We need an electric floating deburring spindle for foundries that clean up castings in robot cells. The tool hangs nose down on a plate and the robot brings the casting to it. Castings vary, and a stiff spindle either misses the burr or breaks the cutter. These customers run shifts and pay for their own repairs. Their fitters should be able to lift the spindle out with the holder still bolted down, and change the motor's bearings without soldering.

Ratings are 350 W and 60,000 rpm. The tool must give 5° to any side or 5 mm straight back, then centre itself, in any attitude, because some cells will carry it on the robot. Regulated air of 0.05 to 0.2 MPa sets the push: 15 to 60 N along the axis, and nominally 10 to 30 N across the tip when nose down, alike in all directions. The holder has to stand 0.3 MPa. Cutters are 8 mm mounted points, on 3 mm shanks for light work and 6 mm shanks for full force, in the ER11 collets customers already stock. Keep it under 2.5 kg, inside 120 x 110 mm seen from above with the air fitting, and under 320 mm from cutter tip to the end of the cable's strain relief. The plate takes four M6 screws, 60 mm apart across and 20 mm apart in height, with a 6 mm dowel midway between each upper and lower screw. The cell supplies float air in a 6 mm tube, cooling air at 0.25 MPa in a 4 mm hose, and 48 V three-phase power from its own controller box. Abrasive dust is everywhere.

We'll make about 500 a year. It's a premium tool, so accuracy and repair come before price. We're a precision turning, milling and grinding shop. That volume won't pay for casting dies or injection tools, and our machines can't balance rotors, so that has to be a step at assembly.

The designer's answer:

## What the cutter asks for

At 60,000 rpm, 350 W is 350 / 6283 = 0.056 N m. With a grinding force ratio of 0.4, an 8 mm point pressed at 30 N takes 30 × 0.4 × 0.004 = 0.048 N m, so the motor just covers the nominal full force.

The float is harder. It must yield in every direction, return from every direction, and work from only 0.05 MPa. Its friction must therefore be small beside a 15 N push. The floating parts weigh about 11 N, which sets the least push if the tool is turned nose up.

## Choosing the float

| Choice | Sized at the limits | Verdict |
|---|---|---|
| One ring-shaped piston with lip seals | 299 mm² on a 53.5 mm circle is 1.8 mm wide, with 336 mm of seal; at an assumed 0.05 N/mm it drags 17 N | Loses: drag exceeds the 15 N push |
| Small pistons directly on the pivot ring | 60 × 27.6 / 109.5 = 15 N at the tip | Loses: half the side force, and no centring once the ring leaves its ledge |
| Small pistons through a guided slide ring | 60 × 50.1 / 109.5 = 27 N at the tip | Chosen |
| Gimbal for the tilts | Needs a separate slide for the retreat and separate centring | Loses to a ring on a ledge, which does all three |

Nine pistons of Ø6.5 have 9 × 33.2 = 299 mm². That gives 15 N at 0.05 MPa and 60 N at 0.2 MPa.

## A ring that rocks on a ledge

The pivot ring has a spherical rim, Ø61.97, in a straight Ø62 bore. Air presses it flat on a ledge. A side load rocks it on one edge while the slide ring, kept square by its bore, bears on the opposite side. The levers are 27.56 mm to the ledge contact and 22.56 mm to the slide ring's edge, 50.1 mm together. The tip is 109.5 mm from the pivot. Both rocking edges are rounded R5 so that they roll instead of digging in.

At 5° the ring's middle rises 28 × sin 5° = 2.4 mm and the slide ring 50.1 × sin 5° = 4.4 mm. Both fit in the 5 mm stroke, but tilt and retreat share it: full tilt isn't available at full retreat.

The slide ring has at least 30 mm of guidance in its Ø42 bore. At full tilt the off-centre load of 60 N × 22.6 mm puts about 40 N on each end of that guide. This is why the ring is hardened and greased, and the bore hard anodised.

Two 4 mm pins in the rim run in upright slots and take the motor's reaction. At 0.2 N m peak that is 0.2 / (2 × 0.0325) = 3 N each.

## Pistons without seals

Each piston runs in a bronze liner with 0.02 mm mean play. At full pressure an estimated 2 to 6 l/min leaks past all nine. It is meant to purge the dust boots and leave through six shallow notches in the front cap; how much gets past the pivot ring while it lies on its ledge is to be tested. Air enters one M5 port, runs round a gallery between two O-rings, and reaches each chamber by a Ø3 cross hole.

## The spindle

I split the drive into two shafts. On one long shaft, every change of motor bearings would disturb the balanced nose. An acetal coupling with crossed slots joins the two.

The nose bearings are 10 × 22 × 6 hybrids, 29 mm apart between centres. With 30 N at the middle of the cutter, 53.5 mm ahead, the front one carries 30 × (53.5 + 29) / 29 = 85 N. A 60 N wave spring preloads the pair. Mean diameter times speed is 16 × 60,000 = 0.96 million, which is why they have ceramic balls and cooled seats.

A 3 mm shank at 30 N would see 30 × 19.5 / 2.65 = 221 MPa of rotating bending. At 0.1 MPa of air the force is about 17 N and the stress 125 MPa, with about 21 N and 155 MPa for moments as the float yields, so I set that pressure as its limit for long life. A 6 mm shank at 30 N sees 28 MPa.

The Ø30 body is held by a slit cone drawn up with six M3 screws. The cone grips where the wall is 6 mm thick, 2 mm clear of the bearing sleeve, so it doesn't squeeze the bearings.

## Materials and processes at 500 a year

Metal parts are cut from stock. Only the two boots need moulds, and those are simple two-part ones.

| Pieces | Material | Process and what it asks |
|---|---|---|
| Clamp block | 6061-T6, anodised | Milled from plate and bored; drilled and tapped from two sides only |
| Cylinder housing, front cap | 6061-T6, anodised | Turned, drilled; housing's guide bore and register in one chucking |
| Liners | phosphor bronze | Turned, reamed; plain tubes, bonded in |
| Pistons, slide ring | stainless 420 | Turned, hardened, ground |
| Outer ring | 100Cr6 | Turned, slotted, hardened, ground; relief at the ledge corner |
| Inner ring | 16MnCr5 | Turned, case-hardened with threads plugged, ground |
| Wedge ring | 42CrMo4 | Turned, then slit |
| Tightening ring, nose ring | C45, blackened | Turned, drilled; nose ring's air notches milled |
| Boots | nitrile rubber | Compression moulded; parting at the rim |
| Nose and motor housings, bearing sleeve, end shield | stainless 303 | Turned, drilled or milled, ground on seats |
| Rear neck, locknut, inner spacer | stainless 303 | Turned; locknut's flats milled, spacer's faces ground parallel |
| Spindle and rotor shafts | stainless 420 | Turned, milled, hardened, ground; undercuts at bearing shoulders |
| Coupling | acetal | Turned, slotted |
| Balance rings | brass | Turned; drilled during balancing |

Motor, bearings, springs, collet and nut, seals, connectors and fittings are bought.

## Lines and cooling

The motor cable and cooling hose leave one M16 plug at the rear and hang in a slack loop, so that they pull little on the float. No wire enters the holder. Cooling air passes the stator, bypasses the rotor's front bearing through three holes, runs along four flats round the nose bearings and leaves at the nose, where it keeps dust out.

## Assembly and repair

1. Build the nose shaft with its bearings and balance it. Balance the rotor before its bearings go on.
2. Close the spindle: nose cartridge, coupling, rotor, motor housing, end shield, neck, socket.
3. Bond the liners in, push the housing into the block, then drop in pistons and slide ring with the nose side up.
4. Screw on the pivot and front cap. Slide the spindle in from the rear until its collar lands, and tighten the cone.
5. Fit boots, collet, cutter and lines.

For repair, the fitter unplugs the lines, pulls off the front boot, frees the rear one and loosens six screws through the cap's mouth. The spindle lifts out upward and needs about 170 mm of free height with the cutter in. The motor housing unscrews with stator and wiring inside, so the rotor's bearings change without soldering.

## Check against the brief

| Target | Verdict |
|---|---|
| 350 W, 60,000 rpm | Motor rated for it, but overloaded at full air: friction lifts the force to about 38 N as the float yields, and the boots to 42 N at full tilt, so the cutter asks for 0.061 to 0.067 N m against 0.056; open until the float has less friction or the motor more torque; this, bearing temperature and life to be tested |
| 5° or 5 mm | Met, one at a time |
| 15 to 60 N axial from air | Met by piston area; nose down, the weight adds 11 N |
| 10 to 30 N across the tip | Met nominally from the rest position: (60 × 50.1 + 11 × 27.6) / 109.5 = 30 N, and 9.6 N at 0.05 MPa; pushed back off the ledge, the spindle is held straight against only 60 × 22.6 / 109.5 = 12 N, or 3 N at the lowest pressure; the buyer has yet to say if that is enough, and more takes a wider flat on the slide ring; friction adds about a quarter on yielding and takes a fifth on return, and the boots add some 4 N at full tilt; to be tested |
| Centring in any attitude | 15 N against 11 N, a thin margin nose up at lowest pressure; guide friction and the pull of the lines must be worked out against the 4 N left; to be tested |
| 0.3 MPa in the holder | To be tested on every unit |
| Shanks | 6 mm met at full force, at 28 MPa in a collet of that size; 3 mm for light work, to 0.1 MPa, not yet shown: the boots bring it to 25 N and 184 MPa at full tilt, to be checked against the shank's fatigue limit at the collet; shank life to be tested |
| Under 2.5 kg | Met on an estimate of 2.0 kg |
| 120 x 110 x 320 mm | Met: 104 x 93 x 284 mm, with the dowels |
| Plate, ER11, air and power connections | Met: four M6 at 60 x 20 mm with 6 mm dowels midway, ER11 seat, 6 mm tube, 4 mm hose, 48 V three-phase |
| Dust | Boots and purge air; if too little passes the seated pivot ring, the outer ring needs a bypass hole; to be tested |
| Lift-out and solder-free repair | Met |
| 500 a year without dies | Met; balancing is an assembly step |
| Cost | Not costed; matched pistons and ground rings are the expensive part |

design.py (build123d, millimetres) builds the pieces and their assembly, and ends with product, the parts list, where each made piece names the folder of its shop programs. Its other words: bodies: what moves as one, the first standing still; joins: how the copies of a body hold; joints: a tree, each at 0 in the pose drawn; after: joints that move first; holds_by: the pair that keeps a setting, or hand, or load; stops: copies that meet at the end of a range; followers: pushed along until they touch; cables: drawn only; order: each copy with the way it comes from, and how far; show: about six seconds of the product at work; stands: false if it is held, hung or bolted down; mounted: what a wall, door or bench holds; tube: a soft hose that may be pinched shut; slings: cloth or cord fast to two bodies; part_of: the larger machine; in_place: wound, tied or threaded where it sits; yearly: how many are made in a year; spec: the ratings, loads, sizes and flows of such a product; turn: leaves its place by turning; drives: what moves each axis; tools: tool points with their payload; tolerances: datums, sizes and fits that matter, by piece. Part 1 of 2:

FILE: design.py
"""Floating deburring spindle: a 350 W, 60,000 rpm motor spindle in an air-loaded holder.

A ring with a spherical rim is wedged on the spindle. Nine small pistons press it flat on a ledge, through a guided slide ring.
The work can rock it 5 degrees to any side or push it 5 mm back; the slide ring stays square, and so keeps the spindle
straight while it is off the ledge. Air at 0.05 to 0.2 MPa gives 15 to 60 N along the axis, more than the floating weight,
so the spindle centres in any attitude. Across the tip that is 7 to 27 N, and 10 to 30 N nose down, alike in all directions;
friction adds a quarter as the tip yields and takes off a fifth as it comes back, and the boots add some 4 N at full tilt.
The pistons have no seals to drag: they run with 0.02 of play, and the 2 to 6 l/min that pass them purge the boots.
At 30 N a mounted point of 8 mm takes 0.048 of the motor's 0.056 N m. For long life a 3 mm shank is run at 0.1 MPa
at most; the full force is for 6 mm shanks, in the ER11 collet of that size.
"""
from math import cos, radians, sin, tan

from build123d import *


# ---------------------------------------------------------------- general
FLOOR_GAP = 185  # floor to the block's lower face; all heights (_Z) count from that face
EDGE, LEAD_IN = 0.3, 0.5
PILOT_PLAY, GLUE_PLAY, PRESS = 0.04, 0.04, 0.02  # all fits are given on the diameter
BARREL_PLAY = 0.1  # the hard anodising takes 0.025 of it
BEARING_FIT, JOURNAL_BAND = 0.002, 0.002  # journals ground to js4; P4 bores are matched to them for 2 to 4 um of interference
SEAT_FIT, SEAT_PLAY = 0.004, 0.01  # ground seats: of an outer ring that stays, and of one that its spring slides
UNDERCUT, UNDERCUT_W = 0.3, 0.7  # clears the grinding wheel's corner at a journal's shoulder
FINE_PITCH, RELIEF_W = 0.75, 2
RELIEF_UNDER, RELIEF_OVER = 1.2, 0.2  # thread reliefs, from the major diameter
TAP_DRILL, REAM_STOCK, REAM_CLEAR, DRILL_POINT = {3: 2.5, 5: 4.2, 6: 5}, 0.2, 0.5, 0.3
SCREW_D, SCREW_HOLE, SCREW_COUNT, SCREW_START = 3, 3.4, 6, 15  # clear of key slots and set screws
BODY_D = 30  # h6, in an H7 seat
STROKE, TILT = 5, 5

# ---------------------------------------------------------------- clamp block
BLOCK_W, BLOCK_T, BLOCK_CORNER_R, BLOCK_BORE = 88, 37.5, 20, 76
BLOCK_BEVEL = 8  # rear corners
PORT_Z, PORT_SEAT_D, PORT_SEAT_R = BLOCK_T / 2, 13, 43
PORT_D, PORT_THREAD_L = 5, 4.5  # M5 air port
MOUNT_ROWS, MOUNT_PITCH, MOUNT_D, MOUNT_DEPTH, MOUNT_DRILLED = 60, 20, 6, 11, 14  # four M6 round two dowels
DOWEL_D, DOWEL_L, DOWEL_DEPTH = 6, 14, 9  # ISO 2338
SET_D, SET_L, SET_SEAT_D, SET_SEAT_R = 5, 8, 5.2, 35.5  # set screws and their seats in the housing

# ---------------------------------------------------------------- cylinder housing and pistons
HEAD_D, HEAD_L = 80, 17
REGISTER_D, REGISTER_Z = 76, -2  # seat of the outer ring
RECESS_D, RECESS_Z = 63, 3  # room for the inner ring and the slide ring to rise
GUIDE_D, GUIDE_END_Z, GUIDE_PLAY = 42, 40, 0.07  # the slide ring runs in it, greased; the hard anodising takes 0.025
LIP_Z, HOUSING_TOP_Z = 44, 47  # the coned lip stops the tilt
BEAD_W, REAR_GROOVE_D, FRONT_GROOVE_D = 3, 70, 74  # boot grooves, deeper than full tilt lifts the beads
GALLERY_W, GALLERY_DEPTH, AIR_HOLE_D = 4, 1.2, 3  # leads the air from the block to the pistons
GALLERY_SEALS, GALLERY_CORD, GALLERY_GROOVE_W = 10, 1.5, 2
RING_SCREW_PCD, RING_SCREW_L, RING_SCREW_DEPTH, RING_SCREW_DRILLED = 69, 30, 9.5, 11
PISTON_COUNT, PISTON_PCD, PISTON_START = 9, 53.5, 30
CYLINDER_D, PISTON_PLAY, PISTON_L, DOME_R = 6.5, 0.02, 17, 12  # sealed by the fit
PISTON_BAND = 0.009  # piston and liner both lie so much over their size at most, which keeps the mean play as drawn
OIL_GROOVES, OIL_GROOVE_W, OIL_GROOVE_D = (7.5, 10.5), 0.9, 5.9  # from the tip; they hold oil and even out the pressure
LINER_D, LINER_L, CHAMBER_D = 8.5, 11, 7

# ---------------------------------------------------------------- pivot
LEDGE_Z, LEDGE_BORE, LEDGE_FLARE_D = -14, 53, 56
SPIGOT_D, SPIGOT_L, SPIGOT_PLAY = 62, 3, 0.3
GRIND_RELIEF_W, GRIND_RELIEF_D = 1.3, 62.8
RIM_D, RING_T, RING_FLAT_D, RIM_PLAY, RELIEF_ANGLE = 62, 8, 56, 0.03, 10
ROCKER_R = 5  # rounds the edges on which the ring rocks, its own and the slide ring's
HUB_D, HUB_L, ROOT_R = 36, 5, 0.8
SLIDE_BORE, SLIDE_L, SLIDE_FLAT_D = 39, 40, 46  # the bore clears the tilted body; the flat ends outside the screw holes
FLANGE_D, FLANGE_T = 58, 3  # the pistons stand on it
BREATHER_AT = 5.5  # two cross holes in the slide ring vent the rear boot
PIVOT_Z, SLIDE_Z = LEDGE_Z + RING_T / 2, LEDGE_Z + RING_T
PISTON_Z = SLIDE_Z + FLANGE_T
CHAMBER_END_Z = PISTON_Z + PISTON_L + STROKE  # the pistons land here, and so end the retreat
KEY_D, KEY_L, KEY_HOLE, KEY_R = 4, 10, 4.03, 24  # the keys turn in ground recesses that end at KEY_R
SLOT_W, SLOT_R, SLOT_DEPTH, SLOT_CORNER, SLOT_ROOT_R = 4.1, 35.5, 11.5, 1.7, 0.75
WEDGE_D, WEDGE_L, WEDGE_ANGLE, WEDGE_SLIT = 35.5, 7, 15, 1.5
TIGHTENER_D, TIGHTENER_T, TIGHTENER_GAP, TIGHTENER_BORE = 48, 8, 1, 31.2
LOCK_SCREW_PCD, LOCK_SCREW_L = 41.5, 16
CAP_D, CAP_T, CAP_L, CAP_BORE, CAP_MOUTH_D = 77, 7, 13, 54, 48
GUARD_D, GUARD_BEVEL, GUARD_WALL = 62, 3.5, 2  # the cap's nose
VENT_W, VENT_DEPTH = 18, 0.5  # the air that passes the pistons leaves past the spigot and through these notches
VENT_COUNT, VENT_START = SCREW_COUNT, SCREW_START + 180 / SCREW_COUNT  # one between each two screws
ROCK_LIFT = round(RING_FLAT_D / 2 * sin(radians(TILT)), 2)  # the ring's middle rises as it rocks on the ledge
LIP_D = round(BODY_D / cos(radians(TILT)) + 2 * (HOUSING_TOP_Z - PIVOT_Z - ROCK_LIFT) * tan(radians(TILT)), 1)
LIP_FOOT_D = round(LIP_D - 2 * (HOUSING_TOP_Z - LIP_Z) * tan(radians(TILT)), 1)  # coned: the tilted body lands on its whole width

# ---------------------------------------------------------------- boots
BOOT_WALL, BOOT_SHOULDER_R, COLLAR_D, SEAM_W = 1, 6, 34, 0.4  # 40 Shore A
BEAD_STRETCH, COLLAR_STRETCH, CUP_STRETCH = 1.6, 1.6, 1  # moulded so much smaller than their seats
FRONT_BOOT_D, FRONT_BOOT_END_D, FRONT_CUP_L = 79, 78, 15
FOLD_D, FOLD_L, FOLD_R, FRONT_BOOT_L = 54, 21, 3.5, 28.5
REAR_BOOT_D, REAR_BOOT_END_D, REAR_CUP_L, REAR_BOOT_L = 82, 79, 16, 17.5
ROLL_D, ROLL_RISE = 50, 2
TROUGH_D, TROUGH_DEPTH, REAR_COLLAR_L = 41.5, 7, 4.5  # the fold that pays out the rear's swing

# ---------------------------------------------------------------- spindle body
NOSE_Z, JOINT_Z, SHOULDER_Z = -68, 7, 86
NOSE_RING_D, NOSE_RING_T = 29.5, 3.5
STOP_D, STOP_Z = 33, SLIDE_Z + HUB_L  # a collar that lands on the inner ring's hub and sets the spindle's depth
NOSE_THREAD, NOSE_THREAD_L, NOSE_RING_BORE, LABYRINTH_D, LABYRINTH_W = 27, 6.5, 14.5, 16.5, 2
THREAD_DEPTH = 8  # of the housings' inside threads with their reliefs
LABYRINTH_AT = (-1, 2.5)
PIN_HOLE_D, PIN_HOLE_DEPTH, PIN_PCD = 2.2, 2.4, 24.2  # for a face spanner with 2 mm pins
NOSE_BEARING, MOTOR_BEARING = (10, 22, 6), (5, 13, 4)  # ISO 15 sizes
SEAL_T, SEAL_SET, SEAL_GAP = 0.4, 0.2, 0.15  # the bearings' non-contact seals
WEB_L, WEB_BORE, INNER_SPACER_D, SPRING_GAP = 21, 16.5, 12.8, 2  # between the nose bearings
CARTRIDGE_D, CARTRIDGE_AF, WAIST_D, LAND_OVER = 26, 24, 23, 2  # the bearing sleeve; its flats pass 27 mm2 of air
NOTCH_W, NOTCH_DEPTH = 6, 1.2  # four at each end of the sleeve lead that air out and in again
NOSE_SPRING, MOTOR_SPRING, SPRING_FREE = (16.9, 21.7, 0.3), (10.4, 12.6, 0.15), 3  # bore, outside, strip
ABUTMENT_D, THRUST_D = 18.5, 21.5  # nose ring and sleeve touch only the front bearing's outer ring
NOSE_RING_GAP = 0.1  # so that the ring seats on the bearing
FRONT_BEARING_Z = NOSE_Z + THREAD_DEPTH
SPACER_Z = FRONT_BEARING_Z + NOSE_BEARING[2]
NOSE_SPRING_Z = SPACER_Z + WEB_L
REAR_BEARING_Z = NOSE_SPRING_Z + SPRING_GAP
LOCKNUT_Z = REAR_BEARING_Z + NOSE_BEARING[2]
CARTRIDGE_END_Z = LOCKNUT_Z + LAND_OVER
LOCKNUT_D, LOCKNUT_L, LOCKNUT_AF, LOCKNUT_THREAD, LOCKNUT_PILOT_L = 14, 10.5, 12, 9, 3
JOURNAL_END_Z, TAIL_Z = LOCKNUT_Z + LOCKNUT_PILOT_L - 0.5, LOCKNUT_Z + LOCKNUT_L + 1
LOCKNUT_ROOM_D, LOCKNUT_ROOM_Z = 18, -2
BYPASS_D, BYPASS_L, BYPASS_COUNT, BYPASS_START = 3, 21.5, 3, 30  # cooling air goes round the rotor's shielded bearing
BODY_THREAD, BODY_THREAD_L, BODY_PILOT_D, COUPLING_ROOM_D = 27, 7, 26, 11
BODY_AF, BODY_FLAT_L, NOSE_FLAT_Z = 27, 12, -7  # for the 27 spanner
NOSE_TOP_Z, PILOT_END_Z, STATOR_Z, SHIELD_Z, NECK_FOOT_Z = 18.5, 19, 25, 71, 78.5
STATOR_D, STATOR_BORE, STATOR_L, STATOR_LEDGE_D, WINDING_D, WINDING_L = 25, 13.5, 36, 24, 23, 4
LEAD_PCD, LEAD_HOLE_D, SHIELD_HOLES = 19.5, 3, 6
SHIELD_PIN_D, SHIELD_PIN_L, SHIELD_PIN_AT, SHIELD_PIN_SUNK = 2, 6, 2, 0.1  # ISO 2338, in the housing's back
PIN_SLOT_W, PIN_SLOT_DEPTH = 2.1, 4
SHIELD_PIN_R = BODY_D / 2 - SHIELD_PIN_SUNK - SHIELD_PIN_L
THERMISTOR_R, THERMISTOR_TURN, THERMISTOR_T = 8.4, 210, 1.5  # on the winding's head
NECK_D, NECK_L = 20.5, 23.5
NECK_MOUTH_D, SOCKET_THREAD, SOCKET_PITCH, SOCKET_THREAD_L = 23, 16, 1, 7

# ---------------------------------------------------------------- shafts, chuck and tool
SHAFT_COLLAR_Z, SHAFT_COLLAR_D, SHAFT_AF, SHAFT_FLAT_L = -77.5, 13.5, 12, 6
COUPLING_Z, COUPLING_D, COUPLING_L = -8, 9, 14
TANG_T, TANG_L, TANG_PLAY, COUPLING_SLOT_L, TAIL_D = 2.5, 4.5, 0.08, 5, 7
COUPLING_FLOAT = 0.3  # end play at each shaft
ROTOR_SHOULDER_D, ROTOR_SHOULDER_L, ROTOR_COLLAR_D = 7, 1, 9  # a 695 asks for a shoulder of 6.6
MAGNET_D, MAGNET_BORE, MAGNET_PLAY = 12, 7, 0.02
BALANCE_D, BALANCE_L = 11.5, 4
# Collet and seat are ER11 of ISO 15488 (DIN 6499), for shanks of 0.5 to 7; the nut has the ER11 mini thread
CHUCK_THREAD, CHUCK_MOUTH_D, CHUCK_BORE, CHUCK_DEPTH, CHUCK_ANGLE = 13, 11, 7.5, 17, 8
COLLET_D, COLLET_L, COLLET_HEAD_L, COLLET_GROOVE_D, COLLET_GROOVE_W, NUT_SEAT_ANGLE = 11.5, 18, 2.5, 9.5, 2, 30
SLIT_W, SLIT_L, COLLET_RELIEF_D, COLLET_RELIEF_L = 0.4, 15, 4.5, 5
NUT_D, NUT_AF, NUT_Z, NUT_L, NUT_TIP_D, NUT_CONE_L, NUT_FLAT_L = 16, 14, -91.5, 13.5, 10, 4.5, 8.5
NUT_TURN = 15  # where the nut's flats stand when it is tight
NUT_MOUTH_D, NUT_SEAT_AT, NUT_ROOM_D, NUT_SKIRT_L = 8.4, 0.5, 11.3, 2  # the skirt ends just short of the shaft's collar
EXTRACTOR_D, EXTRACTOR_AT, EXTRACTOR_T = 10.4, 3.4, 1.2  # the nut's lip in the collet's groove
COLLET_Z = NUT_Z + NUT_SEAT_AT
SHAFT_END_Z = round(COLLET_Z + COLLET_HEAD_L + COLLET_GROOVE_W + (COLLET_D - CHUCK_MOUTH_D) / 2 / tan(radians(CHUCK_ANGLE)), 2)
POINT_D, POINT_L, POINT_CONE_L, TIP_Z, SHANK_D, SHANK_L = 8, 18, 1.5, -119.5, 3, 30

# ---------------------------------------------------------------- fittings and lines
SOCKET_Z = SHOULDER_Z + NECK_L
SOCKET_FLANGE_D, SOCKET_FLANGE_T, PLUG_NUT_D, PLUG_NUT_L, PLUG_NUT_AF, PLUG_FLAT_L = 18, 1.5, 19, 13, 17, 10
PLUG_D, PLUG_HEAD_L, PLUG_BAND_L, FERRULE_TURN = 18, 2, 9.5, -45
CABLE_FERRULE_D, CABLE_FERRULE_X, HOSE_FERRULE_D, HOSE_FERRULE_X, HOSE_BORE = 10.5, 3.5, 5.5, -6, 2.5
PLUG_L, SLEEVE_L, PLUG_KEY_TURN = 24, 16, -60
INSERT_D, SOCKET_L, CONTACT_PCD, CONTACT_D, CONTACT_COUNT, AIR_BORE = 13, 9, 8.5, 1.5, 5, 3
ELBOW_R, ELBOW_SWIVEL, ELBOW_D, ELBOW_AF, ELBOW_HEX_L = 54, 20, 10, 10, 3.5
PORT_SEAL, PORT_GLAND_D, PORT_GLAND_T, NIPPLE_L = (6, 1), 8.2, 0.8, 5
CLAW_BITE = 0.2  # the elbow's claw ring and lip seal are drawn as a tight bore
ELBOW_SOCKET_D, ELBOW_SOCKET_L, ELBOW_L, TUBE_STOP = 11.5, 14.5, 17.5, 5
TUBE_D, TUBE_BORE, CABLE_D, HOSE_D, UNION_D, UNION_L = 6, 4, 7.5, 4, 9.5, 32
TUBE_WAY = [(-58, 24, -43), (-71, 36, -98), (-88, 38, -144), (-107, 37, 1.3 - FLOOR_GAP)]
LOOP_WAY = [(-6, -7, 190), (-25, -28, 201), (-45, -46, 170)]  # the cable's slack loop
CABLE_WAY = [(-71, -50, 112), (-98, -47, 66), (-111, -45, 42), (-126, -42, 13), (-160, -32, -51), (-204, -20, -122)]
COIL_WAY, UNION_WAY = [(-77, -45, 117), (-85, -44, 102), (-93, -43, 87)], [(-137, -36, 7), (-145, -34, -6), (-153, -32, -19)]
TIE_ON_CABLE, TIE_ON_HOSE = CABLE_WAY[2], (-115, -41, 44)
HOSE_WAY = [*COIL_WAY, TIE_ON_HOSE, *UNION_WAY, (-180, -26, -63), (-210, -16, -121)]
COIL_WIRE, COIL_PITCH, COIL_L, TIE_W, TIE_T = 0.6, 1.5, 30, 2.5, 1

ON_BASE = (Align.CENTER, Align.CENTER, Align.MIN)
HANGING = (Align.CENTER, Align.CENTER, Align.MAX)


# ================================================================ sketches that several pieces share
def half_section(*corners, blend=chamfer):
    """Half the section of a round piece. A corner is (diameter, z), with a third size if it is chamfered or rounded."""
    with BuildSketch() as sketch:
        Polygon(*[(d / 2, z) for d, z, *_ in corners], align=None)
        for d, z, *size in corners:
            if size:
                blend(sketch.vertices().sort_by_distance((d / 2, z, 0))[0], size[0])
    return Plane.XZ * sketch.sketch


def beside_flats(across, z):
    """What lies outside two flats that face along X."""
    with BuildSketch(Plane.XY.offset(z)) as sketch:
        with GridLocations(across + BODY_D, 0, 2, 1):
            Rectangle(BODY_D, BODY_D)
    return sketch.sketch


def air_notches(z):
    """Two slots that cross on the axis."""
    with BuildSketch(Plane.XY.offset(z)) as sketch:
        Rectangle(BODY_D, NOTCH_W)
        Rectangle(NOTCH_W, BODY_D)
    return sketch.sketch


def flare(length, angle):
    """How much a cone of this half angle grows in diameter over a length."""
    return 2 * length * tan(radians(angle))


def screw_circle(pcd):
    return PolarLocations(pcd / 2, SCREW_COUNT, SCREW_START)


def piston_circle():
    return PolarLocations(PISTON_PCD / 2, PISTON_COUNT, PISTON_START)


def back_plane(y):
    return Plane((0, y, PORT_Z), x_dir=(1, 0, 0), z_dir=(0, 1, 0))


def port_plane(r):
    return Plane((-r, 0, PORT_Z), x_dir=(0, 1, 0), z_dir=(-1, 0, 0))


def pin_plane(z):
    """At the inner end of the pin that keeps the end shield from turning."""
    return Plane((0, SHIELD_PIN_R, z), x_dir=(1, 0, 0), z_dir=(0, 1, 0))


def lead_circle(pcd):
    """Where the three phases and the two thermistor leads lie."""
    return PolarLocations(pcd / 2, CONTACT_COUNT, angular_range=360 * CONTACT_COUNT / SHIELD_HOLES)


# ================================================================ holder
def make_clamp_block():
    # The gallery seals pass two of the three cross holes, whose inner edges are rounded by hand and drawn sharp
    with BuildPart() as block:
        with BuildSketch() as outline:
            Rectangle(BLOCK_W, BLOCK_W)
            fillet(outline.vertices().group_by(Axis.Y)[0], BLOCK_CORNER_R)
            chamfer(outline.vertices().group_by(Axis.Y)[-1], BLOCK_BEVEL)
            Circle(BLOCK_BORE / 2, mode=Mode.SUBTRACT)
        extrude(amount=BLOCK_T)
        rims = block.edges().group_by(Axis.Z)
        chamfer(rims[0] + rims[-1], LEAD_IN)
        with Locations(port_plane(BLOCK_W / 2)):
            CounterBoreHole(PORT_D / 2, PORT_SEAT_D / 2, BLOCK_W / 2 - PORT_SEAT_R, BLOCK_W / 4)
        with Locations(back_plane(BLOCK_W / 2)):  # mounting face
            with GridLocations(MOUNT_ROWS, MOUNT_PITCH, 2, 2):
                CounterBoreHole(TAP_DRILL[MOUNT_D] / 2, MOUNT_D / 2, MOUNT_DEPTH, MOUNT_DRILLED)
            with GridLocations(MOUNT_ROWS, 0, 2, 1):
                CounterBoreHole((DOWEL_D - REAM_STOCK) / 2, (DOWEL_D - PRESS) / 2, DOWEL_DEPTH, DOWEL_DEPTH + 2 * REAM_CLEAR)
            with GridLocations(0, MOUNT_PITCH, 1, 2):
                Hole(SET_D / 2, BLOCK_W / 4)
    return block.part


def make_cylinder_housing():
    barrel = BLOCK_BORE - BARREL_PLAY
    with BuildPart() as housing:
        revolve(half_section(
            (REGISTER_D, -HEAD_L, LEAD_IN), (HEAD_D, -HEAD_L, EDGE), (HEAD_D, 0), (barrel, 0),
            (barrel, BLOCK_T), (REAR_GROOVE_D, BLOCK_T), (REAR_GROOVE_D, BLOCK_T + BEAD_W), (barrel, BLOCK_T + BEAD_W),
            (barrel, HOUSING_TOP_Z, 1), (LIP_D, HOUSING_TOP_Z, EDGE), (LIP_FOOT_D, LIP_Z), (LIP_FOOT_D, GUIDE_END_Z),
            (GUIDE_D, GUIDE_END_Z), (GUIDE_D, RECESS_Z, EDGE),
            (RECESS_D, RECESS_Z), (RECESS_D, REGISTER_Z, EDGE), (REGISTER_D, REGISTER_Z)), Axis.Z)
        with Locations((0, 0, RECESS_Z)), piston_circle():
            Cone(LINER_D / 2 + EDGE, LINER_D / 2, EDGE, align=ON_BASE, mode=Mode.SUBTRACT)
            Cylinder(LINER_D / 2, LINER_L, align=ON_BASE, mode=Mode.SUBTRACT)
            Cylinder(CHAMBER_D / 2, CHAMBER_END_Z - RECESS_Z, align=ON_BASE, mode=Mode.SUBTRACT)
        with Locations((0, 0, REGISTER_Z)), screw_circle(RING_SCREW_PCD):
            Cylinder(SCREW_D / 2, RING_SCREW_DEPTH, align=ON_BASE, mode=Mode.SUBTRACT)
            Cylinder(TAP_DRILL[SCREW_D] / 2, RING_SCREW_DRILLED, align=ON_BASE, mode=Mode.SUBTRACT)
        with BuildSketch(Plane.XZ), Locations((BLOCK_BORE / 2, PORT_Z)):
            Rectangle(2 * GALLERY_DEPTH, GALLERY_W)
            with GridLocations(0, GALLERY_SEALS, 1, 2):
                Rectangle(2 * GALLERY_DEPTH, GALLERY_GROOVE_W)
        revolve(axis=Axis.Z, mode=Mode.SUBTRACT)
        with Locations((0, 0, PORT_Z)), piston_circle(), Locations(Rot(Y=90)):  # each grooves its chamber's end, so no piston shuts it
            Cylinder(AIR_HOLE_D / 2, (BLOCK_BORE - PISTON_PCD) / 2, align=ON_BASE, mode=Mode.SUBTRACT)
            Cone(0, AIR_HOLE_D / 2, DRILL_POINT * AIR_HOLE_D, align=HANGING, mode=Mode.SUBTRACT)
        with Locations(back_plane(SET_SEAT_R)), GridLocations(0, MOUNT_PITCH, 1, 2):
            Cylinder(SET_SEAT_D / 2, SET_L, align=ON_BASE, mode=Mode.SUBTRACT)
    return housing.part


def make_liner():
    """The bronze cylinder of one piston."""
    outside = LINER_D - GLUE_PLAY
    with BuildPart() as liner:
        revolve(half_section((CYLINDER_D, 0, EDGE), (outside, 0, EDGE), (outside, LINER_L, EDGE), (CYLINDER_D, LINER_L, EDGE)), Axis.Z)
    return liner.part


def make_piston():
    """z = 0 is the crown of the dome, which stands on the slide ring's flange."""
    outside = CYLINDER_D - PISTON_PLAY
    with BuildPart() as piston:
        revolve(half_section((0, 0), (outside, 0), (outside, PISTON_L, LEAD_IN), (0, PISTON_L)), Axis.Z)
        with Locations((0, 0, DOME_R)):
            Sphere(DOME_R, mode=Mode.INTERSECT)
        with BuildSketch(Plane.XZ), Locations(*[(CYLINDER_D / 2, z) for z in OIL_GROOVES]):
            Rectangle(CYLINDER_D - OIL_GROOVE_D, OIL_GROOVE_W)
        revolve(axis=Axis.Z, mode=Mode.SUBTRACT)
    return piston.part


def make_slide_ring():
    """Its long skirt keeps it square, so that the inner ring can't tilt without lifting it. z = 0 lies on the inner ring."""
    skirt, relief = GUIDE_D - GUIDE_PLAY, (FLANGE_D - SLIDE_FLAT_D) / 2 * tan(radians(RELIEF_ANGLE))
    with BuildPart() as ring:
        revolve(half_section(
            (SLIDE_BORE, 0, EDGE), (SLIDE_FLAT_D, 0), (FLANGE_D, relief), (FLANGE_D, FLANGE_T, EDGE), (skirt, FLANGE_T),
            (skirt, SLIDE_L, LEAD_IN), (SLIDE_BORE, SLIDE_L, EDGE)), Axis.Z)
        fillet(ring.edges().filter_by(GeomType.CIRCLE).sort_by_distance((skirt / 2, 0, FLANGE_T))[0], ROOT_R)
        fillet(ring.edges().filter_by(GeomType.CIRCLE).sort_by_distance((SLIDE_FLAT_D / 2, 0, 0))[0], ROCKER_R)
        with Locations(Plane.XZ * Pos(0, BREATHER_AT)):
            Cylinder(AIR_HOLE_D / 2, FLANGE_D, mode=Mode.SUBTRACT)
    return ring.part


def make_outer_ring():
    """z = 0 is the ledge."""
    top, foot = REGISTER_Z - LEDGE_Z, -HEAD_L - LEDGE_Z
    outside, spigot = REGISTER_D - BARREL_PLAY, SPIGOT_D - SPIGOT_PLAY
    with BuildPart() as ring:
        revolve(half_section(
            (LEDGE_FLARE_D, foot - SPIGOT_L), (spigot, foot - SPIGOT_L, LEAD_IN), (spigot, foot), (outside, foot, LEAD_IN),
            (outside, top, 0.6), (RIM_D, top, LEAD_IN), (RIM_D, GRIND_RELIEF_W), (GRIND_RELIEF_D, GRIND_RELIEF_W),
            (GRIND_RELIEF_D, 0), (LEDGE_BORE, 0), (LEDGE_BORE, -1)), Axis.Z)
        fillet(ring.edges().filter_by(GeomType.CIRCLE).sort_by_distance((spigot / 2, 0, foot))[0], ROOT_R)
        with screw_circle(RING_SCREW_PCD):
            Hole(SCREW_HOLE / 2)
        with BuildPart(mode=Mode.SUBTRACT) as key_slots:
            with BuildSketch(Plane.XY.offset(top)):
                RectangleRounded(2 * SLOT_R, SLOT_W, SLOT_CORNER)
            extrude(amount=-SLOT_DEPTH)
            fillet(key_slots.edges().group_by(Axis.Z)[0], SLOT_ROOT_R)
        with BuildSketch(Plane.XY.offset(top)):  # leads the keys in
            RectangleRounded(2 * (SLOT_R + LEAD_IN), SLOT_W + 2 * LEAD_IN, SLOT_CORNER + LEAD_IN)
        extrude(amount=-LEAD_IN, taper=45, mode=Mode.SUBTRACT)
    return ring.part


def make_inner_ring():
    """The origin is the centre of the spherical rim."""
    face, blank = RING_T / 2, RIM_D + 2
    relief = (blank - RING_FLAT_D) / 2 * tan(radians(RELIEF_ANGLE))
    with BuildPart() as ring:
        revolve(half_section(
            (BODY_D, -face, EDGE), (RING_FLAT_D, -face), (blank, relief - face), (blank, face), (HUB_D, face),
            (HUB_D, face + HUB_L, LEAD_IN), (BODY_D, face + HUB_L, LEAD_IN)), Axis.Z)
        fillet(ring.edges().filter_by(GeomType.CIRCLE).sort_by_distance((HUB_D / 2, 0, face))[0], ROOT_R)
        fillet(ring.edges().filter_by(GeomType.CIRCLE).sort_by_distance((RING_FLAT_D / 2, 0, -face))[0], ROCKER_R)
        Sphere((RIM_D - RIM_PLAY) / 2, mode=Mode.INTERSECT)
        with screw_circle(LOCK_SCREW_PCD):
            Hole(SCREW_D / 2)
        with PolarLocations(KEY_R, 2), Locations(Rot(Y=90)):
            Cylinder(KEY_HOLE / 2, KEY_L, align=ON_BASE, mode=Mode.SUBTRACT)
            Hole((KEY_D - REAM_STOCK) / 2, REAM_CLEAR)
    return ring.part


def make_wedge_ring():
    """z = 0 is the broad end, which bears on the inner ring."""
    with BuildPart() as wedge:
        revolve(half_section(
            (BODY_D, -WEDGE_L), (WEDGE_D - flare(WEDGE_L, WEDGE_ANGLE), -WEDGE_L), (WEDGE_D, 0), (BODY_D, 0, EDGE)), Axis.Z)
        with Locations((BODY_D / 2, 0, 0)):
            Box(WEDGE_D / 2, WEDGE_SLIT, WEDGE_L, align=HANGING, mode=Mode.SUBTRACT)
    return wedge.part


def make_tightening_ring():
    mouth = WEDGE_D - flare(TIGHTENER_GAP, WEDGE_ANGLE)
    cone_l = (mouth - TIGHTENER_BORE) / flare(1, WEDGE_ANGLE)
    with BuildPart() as ring:
        revolve(half_section(
            (TIGHTENER_BORE, -TIGHTENER_T, EDGE), (TIGHTENER_D, -TIGHTENER_T, EDGE), (TIGHTENER_D, 0, EDGE),
            (mouth, 0), (TIGHTENER_BORE, -cone_l)), Axis.Z)
        with screw_circle(LOCK_SCREW_PCD):
            Hole(SCREW_HOLE / 2)
    return ring.part


def make_front_cap():
    """Carries the front boot and keeps it off the locking screws. z = 0 lies on the outer ring."""
    recess, lip = SPIGOT_L + EDGE, GUARD_WALL - CAP_L
    with BuildPart() as cap:
        revolve(half_section(
            (CAP_MOUTH_D, -CAP_L, EDGE), (GUARD_D, -CAP_L, GUARD_BEVEL), (GUARD_D, -CAP_T), (CAP_D, -CAP_T, LEAD_IN),
            (CAP_D, -BEAD_W), (FRONT_GROOVE_D, -BEAD_W), (FRONT_GROOVE_D, 0), (SPIGOT_D, 0, ROOT_R),
            (SPIGOT_D, -recess), (CAP_BORE, -recess), (CAP_BORE, lip, GUARD_BEVEL - GUARD_WALL), (CAP_MOUTH_D, lip)), Axis.Z)
        with screw_circle(RING_SCREW_PCD):
            Hole(SCREW_HOLE / 2)
        with PolarLocations(RING_SCREW_PCD / 2, VENT_COUNT, VENT_START):
            Box(CAP_D - SPIGOT_D, VENT_W, VENT_DEPTH, align=HANGING, mode=Mode.SUBTRACT)
    return cap.part


def make_front_boot():
    wall, bead, grip = BOOT_WALL, FRONT_GROOVE_D - BEAD_STRETCH, BODY_D - COLLAR_STRETCH
    cup = CAP_D - CUP_STRETCH
    with BuildPart() as boot:
        revolve(half_section(
            (grip, -FRONT_BOOT_L), (COLLAR_D, -FRONT_BOOT_L, 0.5), (COLLAR_D, -FOLD_L, 1), (FOLD_D, -FOLD_L, FOLD_R),
            (FOLD_D, -FRONT_CUP_L, 1.5), (FRONT_BOOT_END_D, -FRONT_CUP_L, BOOT_SHOULDER_R), (FRONT_BOOT_D, -SEAM_W),
            (bead, -SEAM_W, 0.5), (bead, -BEAD_W), (cup, -BEAD_W), (cup, wall - FRONT_CUP_L, BOOT_SHOULDER_R - wall),
            (FOLD_D - 2 * wall, wall - FRONT_CUP_L, 1.5 + wall), (FOLD_D - 2 * wall, wall - FOLD_L, FOLD_R - wall),
            (grip, wall - FOLD_L, 1), blend=fillet), Axis.Z)
    return boot.part


def make_rear_boot():
    wall, bead, grip = BOOT_WALL, REAR_GROOVE_D - BEAD_STRETCH, BODY_D - COLLAR_STRETCH
    trough, crest, collar = REAR_BOOT_L - TROUGH_DEPTH, REAR_CUP_L + ROLL_RISE, REAR_BOOT_L - REAR_COLLAR_L
    with BuildPart() as boot:
        revolve(half_section(
            (bead, 0, 0.5), (REAR_BOOT_D, 0), (REAR_BOOT_END_D, REAR_CUP_L, BOOT_SHOULDER_R), (ROLL_D + 7, REAR_CUP_L, 2),
            (ROLL_D, crest, 1 + wall), (TROUGH_D, trough, 1), (COLLAR_D, REAR_BOOT_L, 1), (grip, REAR_BOOT_L),
            (grip, collar, 1), (COLLAR_D + 2.5, collar, 0.5), (TROUGH_D, trough - 2 * wall, 1 + wall),
            (ROLL_D + 0.7 * wall, crest - 1.4 * wall, 1), (ROLL_D + 6.5, REAR_CUP_L - wall, 2 + wall),
            (REAR_BOOT_END_D - 2 * wall, REAR_CUP_L - wall, BOOT_SHOULDER_R - wall), (REAR_BOOT_END_D, BEAD_W, 1),
            (bead, BEAD_W), blend=fillet), Axis.Z)
    return boot.part


# ================================================================ spindle body
def make_nose_housing():
    """z = 0 is the front face."""
    stop, joint, top, cartridge, room = (z - NOSE_Z for z in (STOP_Z, JOINT_Z, NOSE_TOP_Z, CARTRIDGE_END_Z, LOCKNUT_ROOM_Z))
    relief, pilot = BODY_THREAD - RELIEF_UNDER, BODY_PILOT_D - PILOT_PLAY / 2
    seat, seat_end = MOTOR_BEARING[1] + SEAT_FIT, top - MOTOR_BEARING[2]
    with BuildPart() as housing:
        revolve(half_section(
            (NOSE_THREAD, 0), (BODY_D, 0, EDGE), (BODY_D, stop), (STOP_D, stop, EDGE), (STOP_D, joint, EDGE), (relief, joint),
            (relief, joint + RELIEF_W), (BODY_THREAD, joint + RELIEF_W), (BODY_THREAD, joint + BODY_THREAD_L - LEAD_IN),
            (pilot, joint + BODY_THREAD_L), (pilot, top, LEAD_IN), (seat, top, EDGE), (seat, seat_end),
            (COUPLING_ROOM_D, seat_end), (COUPLING_ROOM_D, room), (LOCKNUT_ROOM_D, room), (LOCKNUT_ROOM_D, cartridge),
            (CARTRIDGE_D, cartridge), (CARTRIDGE_D, THREAD_DEPTH, EDGE), (NOSE_THREAD + RELIEF_OVER, THREAD_DEPTH),
            (NOSE_THREAD + RELIEF_OVER, THREAD_DEPTH - RELIEF_W), (NOSE_THREAD, THREAD_DEPTH - RELIEF_W)), Axis.Z)
        with Locations((0, 0, top)), PolarLocations(LOCKNUT_ROOM_D / 2, BYPASS_COUNT, BYPASS_START):
            Hole(BYPASS_D / 2, BYPASS_L)
        extrude(beside_flats(BODY_AF, NOSE_FLAT_Z - NOSE_Z), BODY_FLAT_L, mode=Mode.SUBTRACT)
    return housing.part


def make_motor_housing():
    """A thin tube, tightened with a strap wrench. z = 0 is the front face."""
    top, shield, stator = SHOULDER_Z - JOINT_Z, SHIELD_Z - JOINT_Z, STATOR_Z - JOINT_Z
    relief, front, rear = BODY_THREAD + RELIEF_OVER, THREAD_DEPTH, top - THREAD_DEPTH
    pilot_end = PILOT_END_Z - JOINT_Z
    with BuildPart() as housing:
        revolve(half_section(
            (BODY_THREAD, 0), (BODY_D, 0, EDGE), (BODY_D, top, LEAD_IN), (BODY_THREAD, top),
            (BODY_THREAD, rear + RELIEF_W), (relief, rear + RELIEF_W), (relief, rear), (BODY_PILOT_D, rear, EDGE),
            (BODY_PILOT_D, shield), (STATOR_D, shield), (STATOR_D, stator), (STATOR_LEDGE_D, stator),
            (STATOR_LEDGE_D, pilot_end), (BODY_PILOT_D, pilot_end), (BODY_PILOT_D, front, EDGE), (relief, front),
            (relief, front - RELIEF_W), (BODY_THREAD, front - RELIEF_W)), Axis.Z)
        with Locations(pin_plane(shield + SHIELD_PIN_AT)):
            Cylinder((SHIELD_PIN_D - PRESS) / 2, BODY_D / 2, align=ON_BASE, mode=Mode.SUBTRACT)
    return housing.part


def make_nose_ring():
    """Clamps the front bearing and its sleeve. z = 0 is the housing's face."""
    # The cooling air comes in by its notches and leaves by its labyrinth
    relief, gap = NOSE_THREAD - RELIEF_UNDER, NOSE_RING_GAP
    with BuildPart() as ring:
        revolve(half_section(
            (NOSE_RING_BORE, -NOSE_RING_T, EDGE), (NOSE_RING_D, -NOSE_RING_T, LEAD_IN), (NOSE_RING_D, -gap), (relief, -gap),
            (relief, RELIEF_W - gap), (NOSE_THREAD, RELIEF_W - gap), (NOSE_THREAD, NOSE_THREAD_L, LEAD_IN), (THRUST_D, NOSE_THREAD_L),
            (THRUST_D, THREAD_DEPTH), (ABUTMENT_D, THREAD_DEPTH), (NOSE_RING_BORE, THREAD_DEPTH - (ABUTMENT_D - NOSE_RING_BORE) / 2)), Axis.Z)
        extrude(air_notches(THREAD_DEPTH), -NOTCH_DEPTH, mode=Mode.SUBTRACT)
        with Locations(*[(0, 0, z) for z in LABYRINTH_AT]):
            Cylinder(LABYRINTH_D / 2, LABYRINTH_W, mode=Mode.SUBTRACT)
        with Locations((0, 0, -NOSE_RING_T)), PolarLocations(PIN_PCD / 2, 2):
            Hole(PIN_HOLE_D / 2, PIN_HOLE_DEPTH)
    return ring.part


def make_bearing_sleeve():
    """Seats both nose bearings; the cooling air goes round them along its four flats. z = 0 is the front face."""
    web, spring, top = (z - FRONT_BEARING_Z for z in (SPACER_Z, NOSE_SPRING_Z, CARTRIDGE_END_Z))
    outside, front_seat, rear_seat = CARTRIDGE_D - SEAT_PLAY, NOSE_BEARING[1] + SEAT_FIT, NOSE_BEARING[1] + SEAT_PLAY
    with BuildPart() as sleeve:
        revolve(half_section(
            (front_seat, 0, EDGE), (outside, 0, EDGE), (outside, web + LAND_OVER), (WAIST_D, web + LAND_OVER),
            (WAIST_D, spring - LAND_OVER), (outside, spring - LAND_OVER), (outside, top, EDGE), (rear_seat, top, EDGE),
            (rear_seat, spring), (WEB_BORE, spring), (WEB_BORE, web + (ABUTMENT_D - WEB_BORE) / 2), (ABUTMENT_D, web),
            (front_seat, web)), Axis.Z)
        Box(CARTRIDGE_AF, CARTRIDGE_AF, top, align=ON_BASE, mode=Mode.INTERSECT)
        extrude(air_notches(top), -NOTCH_DEPTH, mode=Mode.SUBTRACT)
    return sleeve.part


def make_end_shield():
    """Carries the rotor's rear bearing in a blind seat; leads and cooling air pass through its holes, and its slot goes over the pin."""
    outside, top, seat = BODY_PILOT_D - PILOT_PLAY / 2, NECK_FOOT_Z - SHIELD_Z, MOTOR_BEARING[2] + SPRING_GAP
    bore = MOTOR_BEARING[1] + SEAT_PLAY
    with BuildPart() as shield:
        revolve(half_section((bore, 0, EDGE), (outside, 0, 0.2), (outside, top, EDGE), (0, top), (0, seat), (bore, seat)), Axis.Z)
        with PolarLocations(LEAD_PCD / 2, SHIELD_HOLES):
            Hole(LEAD_HOLE_D / 2)
        with BuildSketch():
            SlotCenterPoint((0, BODY_D / 2), (0, SHIELD_PIN_R), PIN_SLOT_W)
        extrude(amount=PIN_SLOT_DEPTH, mode=Mode.SUBTRACT)
    return shield.part


def make_rear_neck():
    """Carries the socket; a strap wrench screws it down on the end shield. z = 0 is the spindle's rear shoulder."""
    foot, bore, thread_end = NECK_FOOT_Z - SHOULDER_Z, SOCKET_THREAD - SOCKET_PITCH, NECK_L - SOCKET_THREAD_L - 2 * SOCKET_PITCH
    with BuildPart() as neck:
        revolve(half_section(
            (NECK_MOUTH_D, foot), (BODY_THREAD, foot, LEAD_IN), (BODY_THREAD, 0, EDGE), (NECK_D, 0), (NECK_D, NECK_L, 0.8),
            (SOCKET_THREAD, NECK_L), (SOCKET_THREAD, thread_end), (bore, thread_end), (bore, 0)), Axis.Z)
    return neck.part


# ================================================================ what turns
def make_spindle_shaft():
    """Its journal is relieved between the two bearings. z = 0 is the mouth of the collet seat."""
    collar, seat, journal_end, tail, top = (z - SHAFT_END_Z for z in (
        SHAFT_COLLAR_Z, FRONT_BEARING_Z, JOURNAL_END_Z, TAIL_Z, COUPLING_Z - COUPLING_FLOAT + TANG_L))
    journal, relieved, thread_start = NOSE_BEARING[0] + BEARING_FIT, NOSE_BEARING[0] - UNDERCUT, journal_end + RELIEF_W
    front_end, rear_start = SPACER_Z + LAND_OVER - SHAFT_END_Z, REAR_BEARING_Z - LAND_OVER - SHAFT_END_Z
    nose_relief, tail_relief = CHUCK_THREAD - RELIEF_UNDER, LOCKNUT_THREAD - RELIEF_UNDER
    taper_l = (CHUCK_MOUTH_D - CHUCK_BORE) / flare(1, CHUCK_ANGLE)
    with BuildPart() as shaft:
        revolve(half_section(
            (CHUCK_MOUTH_D, 0), (CHUCK_THREAD, 0, LEAD_IN), (CHUCK_THREAD, collar - RELIEF_W), (nose_relief, collar - RELIEF_W),
            (nose_relief, collar), (SHAFT_COLLAR_D, collar, EDGE), (SHAFT_COLLAR_D, seat), (relieved, seat), (relieved, seat + UNDERCUT_W),
            (journal, seat + UNDERCUT_W), (journal, front_end), (relieved, front_end), (relieved, rear_start), (journal, rear_start),
            (journal, journal_end, EDGE), (tail_relief, journal_end), (tail_relief, thread_start), (LOCKNUT_THREAD, thread_start),
            (LOCKNUT_THREAD, tail, LEAD_IN), (TAIL_D, tail), (TAIL_D, top, LEAD_IN), (0, top),
            (0, CHUCK_DEPTH + DRILL_POINT * CHUCK_BORE), (CHUCK_BORE, CHUCK_DEPTH), (CHUCK_BORE, taper_l)), Axis.Z)
        extrude(beside_flats(SHAFT_AF, collar), SHAFT_FLAT_L, mode=Mode.SUBTRACT)
        extrude(beside_flats(TANG_T - TANG_PLAY, top), -TANG_L, mode=Mode.SUBTRACT)
    return shaft.part


def make_inner_spacer():
    length, bore = WEB_L + SPRING_GAP, NOSE_BEARING[0] + 0.03
    with BuildPart() as spacer:
        revolve(half_section((bore, 0, EDGE), (INNER_SPACER_D, 0), (INNER_SPACER_D, length), (bore, length, EDGE)), Axis.Z)
    return spacer.part


def make_locknut():
    """Its pilot centres it on the ground journal; its round land is the shaft's rear balancing plane."""
    pilot = NOSE_BEARING[0] + SEAT_PLAY
    with BuildPart() as nut:
        revolve(half_section(
            (pilot, 0, EDGE), (LOCKNUT_D, 0, LEAD_IN), (LOCKNUT_D, LOCKNUT_L, LEAD_IN), (LOCKNUT_THREAD, LOCKNUT_L),
            (LOCKNUT_THREAD, LOCKNUT_PILOT_L), (pilot, LOCKNUT_PILOT_L)), Axis.Z)
        extrude(beside_flats(LOCKNUT_AF, LOCKNUT_L), -SHAFT_FLAT_L, mode=Mode.SUBTRACT)
    return nut.part


def make_coupling():
    """Two crossed slots take the tangs of the shafts."""
    with BuildPart() as coupling:
        Cylinder(COUPLING_D / 2, COUPLING_L, align=ON_BASE)
        chamfer(coupling.edges().filter_by(GeomType.CIRCLE), EDGE)
        Box(TANG_T, COUPLING_D, COUPLING_SLOT_L, align=ON_BASE, mode=Mode.SUBTRACT)
        with Locations((0, 0, COUPLING_L)):
            Box(COUPLING_D, TANG_T, COUPLING_SLOT_L, align=HANGING, mode=Mode.SUBTRACT)
    return coupling.part


def make_rotor_shaft():
    """z = 0 is the shoulder of the front bearing."""
    tip, collar, rear = (z - NOSE_TOP_Z for z in (COUPLING_Z + COUPLING_L + COUPLING_FLOAT - TANG_L, STATOR_Z - BALANCE_L, SHIELD_Z))
    journal, relieved = MOTOR_BEARING[0] + BEARING_FIT, MOTOR_BEARING[0] - UNDERCUT
    core, top = MAGNET_BORE - MAGNET_PLAY, rear + MOTOR_BEARING[2]
    with BuildPart() as shaft:
        revolve(half_section(
            (0, tip), (journal, tip, EDGE), (journal, -UNDERCUT_W), (relieved, -UNDERCUT_W), (relieved, 0), (ROTOR_SHOULDER_D, 0),
            (ROTOR_SHOULDER_D, ROTOR_SHOULDER_L), (ROTOR_COLLAR_D, ROTOR_SHOULDER_L, EDGE), (ROTOR_COLLAR_D, collar), (core, collar),
            (core, rear), (relieved, rear), (relieved, rear + UNDERCUT_W), (journal, rear + UNDERCUT_W), (journal, top, 0.2),
            (0, top)), Axis.Z)
        extrude(beside_flats(TANG_T - TANG_PLAY, tip), TANG_L, mode=Mode.SUBTRACT)
    return shaft.part


def make_balance_ring():
    """One at each end of the magnet. A hole of 2 x 1.5 in its rim takes out 0.2 g mm, twice what the magnet's play can leave there."""
    # The correction holes differ from rotor to rotor and are left out
    with BuildPart() as ring:
        revolve(half_section((MAGNET_BORE, 0, EDGE), (BALANCE_D, 0, EDGE), (BALANCE_D, BALANCE_L, EDGE), (MAGNET_BORE, BALANCE_L, EDGE)), Axis.Z)
    return ring.part


# ================================================================ bought pieces
def make_cap_screw(length):
    """ISO 4762 M3."""
    with BuildPart() as screw:
        revolve(half_section((0, -length), (SCREW_D, -length, 0.36), (SCREW_D, 0), (5.5, 0), (5.5, 3, EDGE), (0, 3)), Axis.Z)
        with BuildSketch(Plane.XY.offset(3)):
            RegularPolygon(1.25, 6, major_radius=False)
        extrude(amount=-1.65, mode=Mode.SUBTRACT)
    return screw.part


def make_set_screw():
    """ISO 4026 M5."""
    with BuildPart() as screw:
        revolve(half_section((0, -SET_L), (SET_D, -SET_L, 0.6), (SET_D, 0), (0, 0)), Axis.Z)
        with BuildSketch():
            RegularPolygon(1.25, 6, major_radius=False)
        extrude(amount=-2.3, mode=Mode.SUBTRACT)
    return screw.part


def make_pin(d, length):
    with BuildPart() as pin:
        Cylinder(d / 2, length, align=ON_BASE)
        chamfer(pin.edges().filter_by(GeomType.CIRCLE), d / 10)
    return pin.part


def make_o_ring(bore, cord):
    with BuildPart() as ring:
        Torus((bore + cord) / 2, cord / 2)
    return ring.part


# Bearings are drawn with even shoulders and without cages
def ball_set(bore, outside):
    """Pitch radius, ball radius and the thickness of each ring."""
    section = (outside - bore) / 2
    return (bore + outside) / 4, 0.27 * section, section / 3


def make_inner_race(bore, outside, width):
    """A bearing's inner ring with its balls."""
    pitch, ball, wall = ball_set(bore, outside)
    with BuildPart() as race:
        revolve(half_section((bore, 0, EDGE), (bore + 2 * wall, 0), (bore + 2 * wall, width), (bore, width, EDGE)), Axis.Z)
        with Locations((0, 0, width / 2)), PolarLocations(pitch, int(2.2 * pitch / ball), 20):
            Sphere(ball, rotation=(0, 0, 180))
    return race.part


def make_outer_race(bore, outside, width):
    """A bearing's outer ring with its two seals, which clear the inner ring."""
    pitch, ball, wall = ball_set(bore, outside)
    with BuildPart() as race:
        revolve(half_section((outside - 2 * wall, 0), (outside, 0, EDGE), (outside, width, EDGE), (outside - 2 * wall, width)), Axis.Z)
        with Locations((0, 0, width / 2)):
            Torus(pitch, ball + 0.02, mode=Mode.SUBTRACT)
        with BuildSketch(Plane.XY.offset(SEAL_SET), Plane.XY.offset(width - SEAL_SET - SEAL_T)):
            Circle(outside / 2 - wall)
            Circle(bore / 2 + wall + SEAL_GAP, mode=Mode.SUBTRACT)
        extrude(amount=SEAL_T)
    return race.part


def make_wave_spring(bore, outside, strip):
    """Three waves with a gap, at its free height. z = 0 is its lower seat."""
    swing = (SPRING_FREE - strip) / 2
    with BuildPart() as spring:
        rims = []
        for d in (bore, outside):
            with BuildLine(mode=Mode.PRIVATE) as rim:
                Spline([(d / 2 * cos(a), d / 2 * sin(a), (SPRING_GAP - strip) / 2 + swing * sin(3 * a))
                        for a in map(radians, range(5, 356, 10))])
            rims.append(rim.edge())
        add(Solid.extrude(Face.make_surface_from_curves(*rims), (0, 0, strip)))
    return spring.part


def make_stator_stack():
    with BuildPart() as stack:
        revolve(half_section((LEAD_PCD, 0), (STATOR_D - GLUE_PLAY, 0, 0.2), (STATOR_D - GLUE_PLAY, STATOR_L), (LEAD_PCD, STATOR_L)), Axis.Z)
    return stack.part

def make_stator_winding():
    """Slotless and potted, with a head at each end of the stack."""
    top = STATOR_L + WINDING_L
    with BuildPart() as winding:
        revolve(half_section(
            (STATOR_BORE, -WINDING_L, 1), (WINDING_D, -WINDING_L, 1), (WINDING_D, 0), (LEAD_PCD, 0), (LEAD_PCD, STATOR_L),
            (WINDING_D, STATOR_L), (WINDING_D, top, 1), (STATOR_BORE, top, 1), blend=fillet), Axis.Z)
    return winding.part


def make_thermistor():
    with BuildPart() as bead:
        with BuildSketch():
            SlotOverall(11.5, 2, rotation=90)
        extrude(amount=THERMISTOR_T)
    return bead.part


def make_lead_bush():
    with BuildPart() as bush:
        Cylinder((LEAD_HOLE_D - 2 * GLUE_PLAY) / 2, NECK_FOOT_Z - SHIELD_Z, align=ON_BASE)
        Cylinder(LEAD_HOLE_D / 2 + 0.6, 0.8, align=HANGING)
        Hole(LEAD_HOLE_D / 2 - 0.5)
    return bush.part


def make_magnet_rotor():
    with BuildPart() as magnet:
        revolve(half_section((MAGNET_BORE, 0, EDGE), (MAGNET_D, 0, EDGE), (MAGNET_D, STATOR_L, EDGE), (MAGNET_BORE, STATOR_L)), Axis.Z)
    return magnet.part


def make_collet():
    """ER11 for 3 mm shanks, slit from both ends. z = 0 is its nose."""
    nose_l, crown = (CHUCK_MOUTH_D - NUT_MOUTH_D) / flare(1, NUT_SEAT_ANGLE), COLLET_HEAD_L + COLLET_GROOVE_W
    with BuildPart() as collet:
        revolve(half_section(
            (SHANK_D, 0), (NUT_MOUTH_D, 0), (CHUCK_MOUTH_D, nose_l), (CHUCK_MOUTH_D, COLLET_HEAD_L), (COLLET_GROOVE_D, COLLET_HEAD_L),
            (COLLET_GROOVE_D, crown), (COLLET_D, crown), (COLLET_D - flare(COLLET_L - crown, CHUCK_ANGLE), COLLET_L, EDGE),
            (SHANK_D, COLLET_L)), Axis.Z)
        with Locations((0, 0, COLLET_L)):
            Hole(COLLET_RELIEF_D / 2, COLLET_RELIEF_L)
        with Locations(Rot(Z=0), Rot(Z=90), Pos(Z=COLLET_L - SLIT_L) * Rot(Z=45), Pos(Z=COLLET_L - SLIT_L) * Rot(Z=135)):
            Box(SLIT_W, NUT_D, SLIT_L, align=ON_BASE, mode=Mode.SUBTRACT)
    return collet.part


def make_collet_nut():
    """The empty collet snaps in behind its lip, which draws it out of the taper as the nut is undone. z = 0 is its tip."""
    seat_end = NUT_SEAT_AT + (NUT_ROOM_D - NUT_MOUTH_D) / flare(1, NUT_SEAT_ANGLE)
    floor, skirt = EXTRACTOR_AT + EXTRACTOR_T, SHAFT_COLLAR_D + RELIEF_OVER
    with BuildPart() as nut:
        revolve(half_section(
            (NUT_MOUTH_D, 0), (NUT_TIP_D, 0), (NUT_D, NUT_CONE_L), (NUT_D, NUT_L, EDGE), (skirt, NUT_L), (skirt, NUT_L - NUT_SKIRT_L),
            (CHUCK_THREAD, NUT_L - NUT_SKIRT_L), (CHUCK_THREAD, floor), (EXTRACTOR_D, floor, EDGE), (EXTRACTOR_D, EXTRACTOR_AT),
            (NUT_ROOM_D, EXTRACTOR_AT), (NUT_ROOM_D, seat_end), (NUT_MOUTH_D, NUT_SEAT_AT)), Axis.Z)
        extrude(beside_flats(NUT_AF, 0), NUT_FLAT_L, mode=Mode.SUBTRACT)
    return nut.part


def make_grinding_point():
    with BuildPart() as point:
        revolve(half_section(
            (0, 0), (POINT_D, 0, LEAD_IN), (POINT_D, POINT_L - POINT_CONE_L), (SHANK_D + 1, POINT_L), (SHANK_D, POINT_L),
            (SHANK_D, POINT_L / 2), (0, POINT_L / 2)), Axis.Z)
    return point.part


def make_point_shank():
    with BuildPart() as shank:
        Cylinder(SHANK_D / 2, SHANK_L + POINT_L / 2, align=ON_BASE)
        chamfer(shank.edges().sort_by(Axis.Z)[-1], EDGE)
    return shank.part


def make_socket_shell():
    """M16 x 1 at both ends, with a key for insert and plug. z = 0 is the underside of its flange."""
    with BuildPart() as shell:
        revolve(half_section(
            (INSERT_D, -SOCKET_THREAD_L), (SOCKET_THREAD, -SOCKET_THREAD_L, LEAD_IN), (SOCKET_THREAD, 0), (SOCKET_FLANGE_D, 0),
            (SOCKET_FLANGE_D, SOCKET_FLANGE_T), (SOCKET_THREAD, SOCKET_FLANGE_T), (SOCKET_THREAD, SOCKET_L, LEAD_IN),
            (INSERT_D, SOCKET_L, EDGE)), Axis.Z)
        with Locations((0, 0, -SOCKET_THREAD_L)), PolarLocations(INSERT_D / 2, 1, PLUG_KEY_TURN):
            Box(1.6, 1.5, SOCKET_THREAD_L + SOCKET_L - 1, align=ON_BASE)
    return shell.part


def make_socket_insert():
    with BuildPart() as insert:
        Cylinder(INSERT_D / 2, SOCKET_THREAD_L, align=HANGING)
        Hole(AIR_BORE / 2)
        with lead_circle(CONTACT_PCD):
            Hole(CONTACT_D / 2)
        with PolarLocations(INSERT_D / 2, 1, PLUG_KEY_TURN):
            Box(1.8, 1.7, SOCKET_THREAD_L, align=HANGING, mode=Mode.SUBTRACT)
    return insert.part


def make_plug():
    """The motor cable and the cooling hose leave its head side by side, each in a ferrule. z = 0 lies on the socket's insert."""
    # Its contacts and wiring are left out
    shell_z = SOCKET_FLANGE_T + PLUG_NUT_L
    head, band, top = shell_z + PLUG_HEAD_L, shell_z + PLUG_BAND_L, shell_z + PLUG_L
    cable, hose = (Rot(Z=FERRULE_TURN) * Pos(x, 0) for x in (CABLE_FERRULE_X, HOSE_FERRULE_X))
    with BuildPart() as plug:
        revolve(half_section(
            (0, 0), (INSERT_D, 0, LEAD_IN), (INSERT_D, SOCKET_L), (SOCKET_THREAD - 1, SOCKET_L), (SOCKET_THREAD - 1, shell_z - 2),
            (INSERT_D, shell_z - 2), (INSERT_D, shell_z), (PLUG_D, shell_z, EDGE), (PLUG_D, head), (0, head)), Axis.Z)
        for place, d in ((cable, CABLE_FERRULE_D), (hose, HOSE_FERRULE_D)):
            revolve(place * half_section(
                (0, head), (d, head), (d, band - EDGE), (d - 2 * EDGE, band), (d, band + EDGE), (d, top, EDGE), (0, top)),
                Axis(place.position, (0, 0, 1)))
        Cylinder(AIR_BORE / 2, SOCKET_L / 2, align=ON_BASE, mode=Mode.SUBTRACT)
        with BuildSketch(Plane.XY.offset(SOCKET_L / 2)):
            Circle(AIR_BORE / 2)
        with BuildSketch(Plane.XY.offset(head + PLUG_HEAD_L)), Locations(hose):
            Circle(HOSE_BORE / 2)
        loft(mode=Mode.SUBTRACT)
        with Locations(Pos(Z=head + PLUG_HEAD_L) * hose):
            Cylinder(HOSE_BORE / 2, PLUG_L, align=ON_BASE, mode=Mode.SUBTRACT)
        with lead_circle(CONTACT_PCD):
            Hole(CONTACT_D / 2, 6)
        with PolarLocations(INSERT_D / 2, 1, PLUG_KEY_TURN):
            Box(1.8, 1.7, SOCKET_L - LEAD_IN, align=ON_BASE, mode=Mode.SUBTRACT)
    return plug.part


def make_plug_nut():
    with BuildPart() as nut:
        revolve(half_section(
            (SOCKET_THREAD, 0), (PLUG_NUT_D, 0, LEAD_IN), (PLUG_NUT_D, PLUG_NUT_L, LEAD_IN), (INSERT_D, PLUG_NUT_L),
            (INSERT_D, PLUG_NUT_L - 2), (SOCKET_THREAD, PLUG_NUT_L - 2)), Axis.Z)
        extrude(beside_flats(PLUG_NUT_AF, 0), PLUG_FLAT_L, mode=Mode.SUBTRACT)
    return nut.part


def make_plug_sleeve():
    """Strain relief, moulded over the motor cable."""
    # The cable runs through it, and is drawn ending on its top
    with BuildPart() as sleeve:
        revolve(half_section((0, 0), (CABLE_FERRULE_D - 2 * EDGE, 0), (CABLE_D + 1.5, SLEEVE_L, LEAD_IN), (0, SLEEVE_L)), Axis.Z)
    return sleeve.part
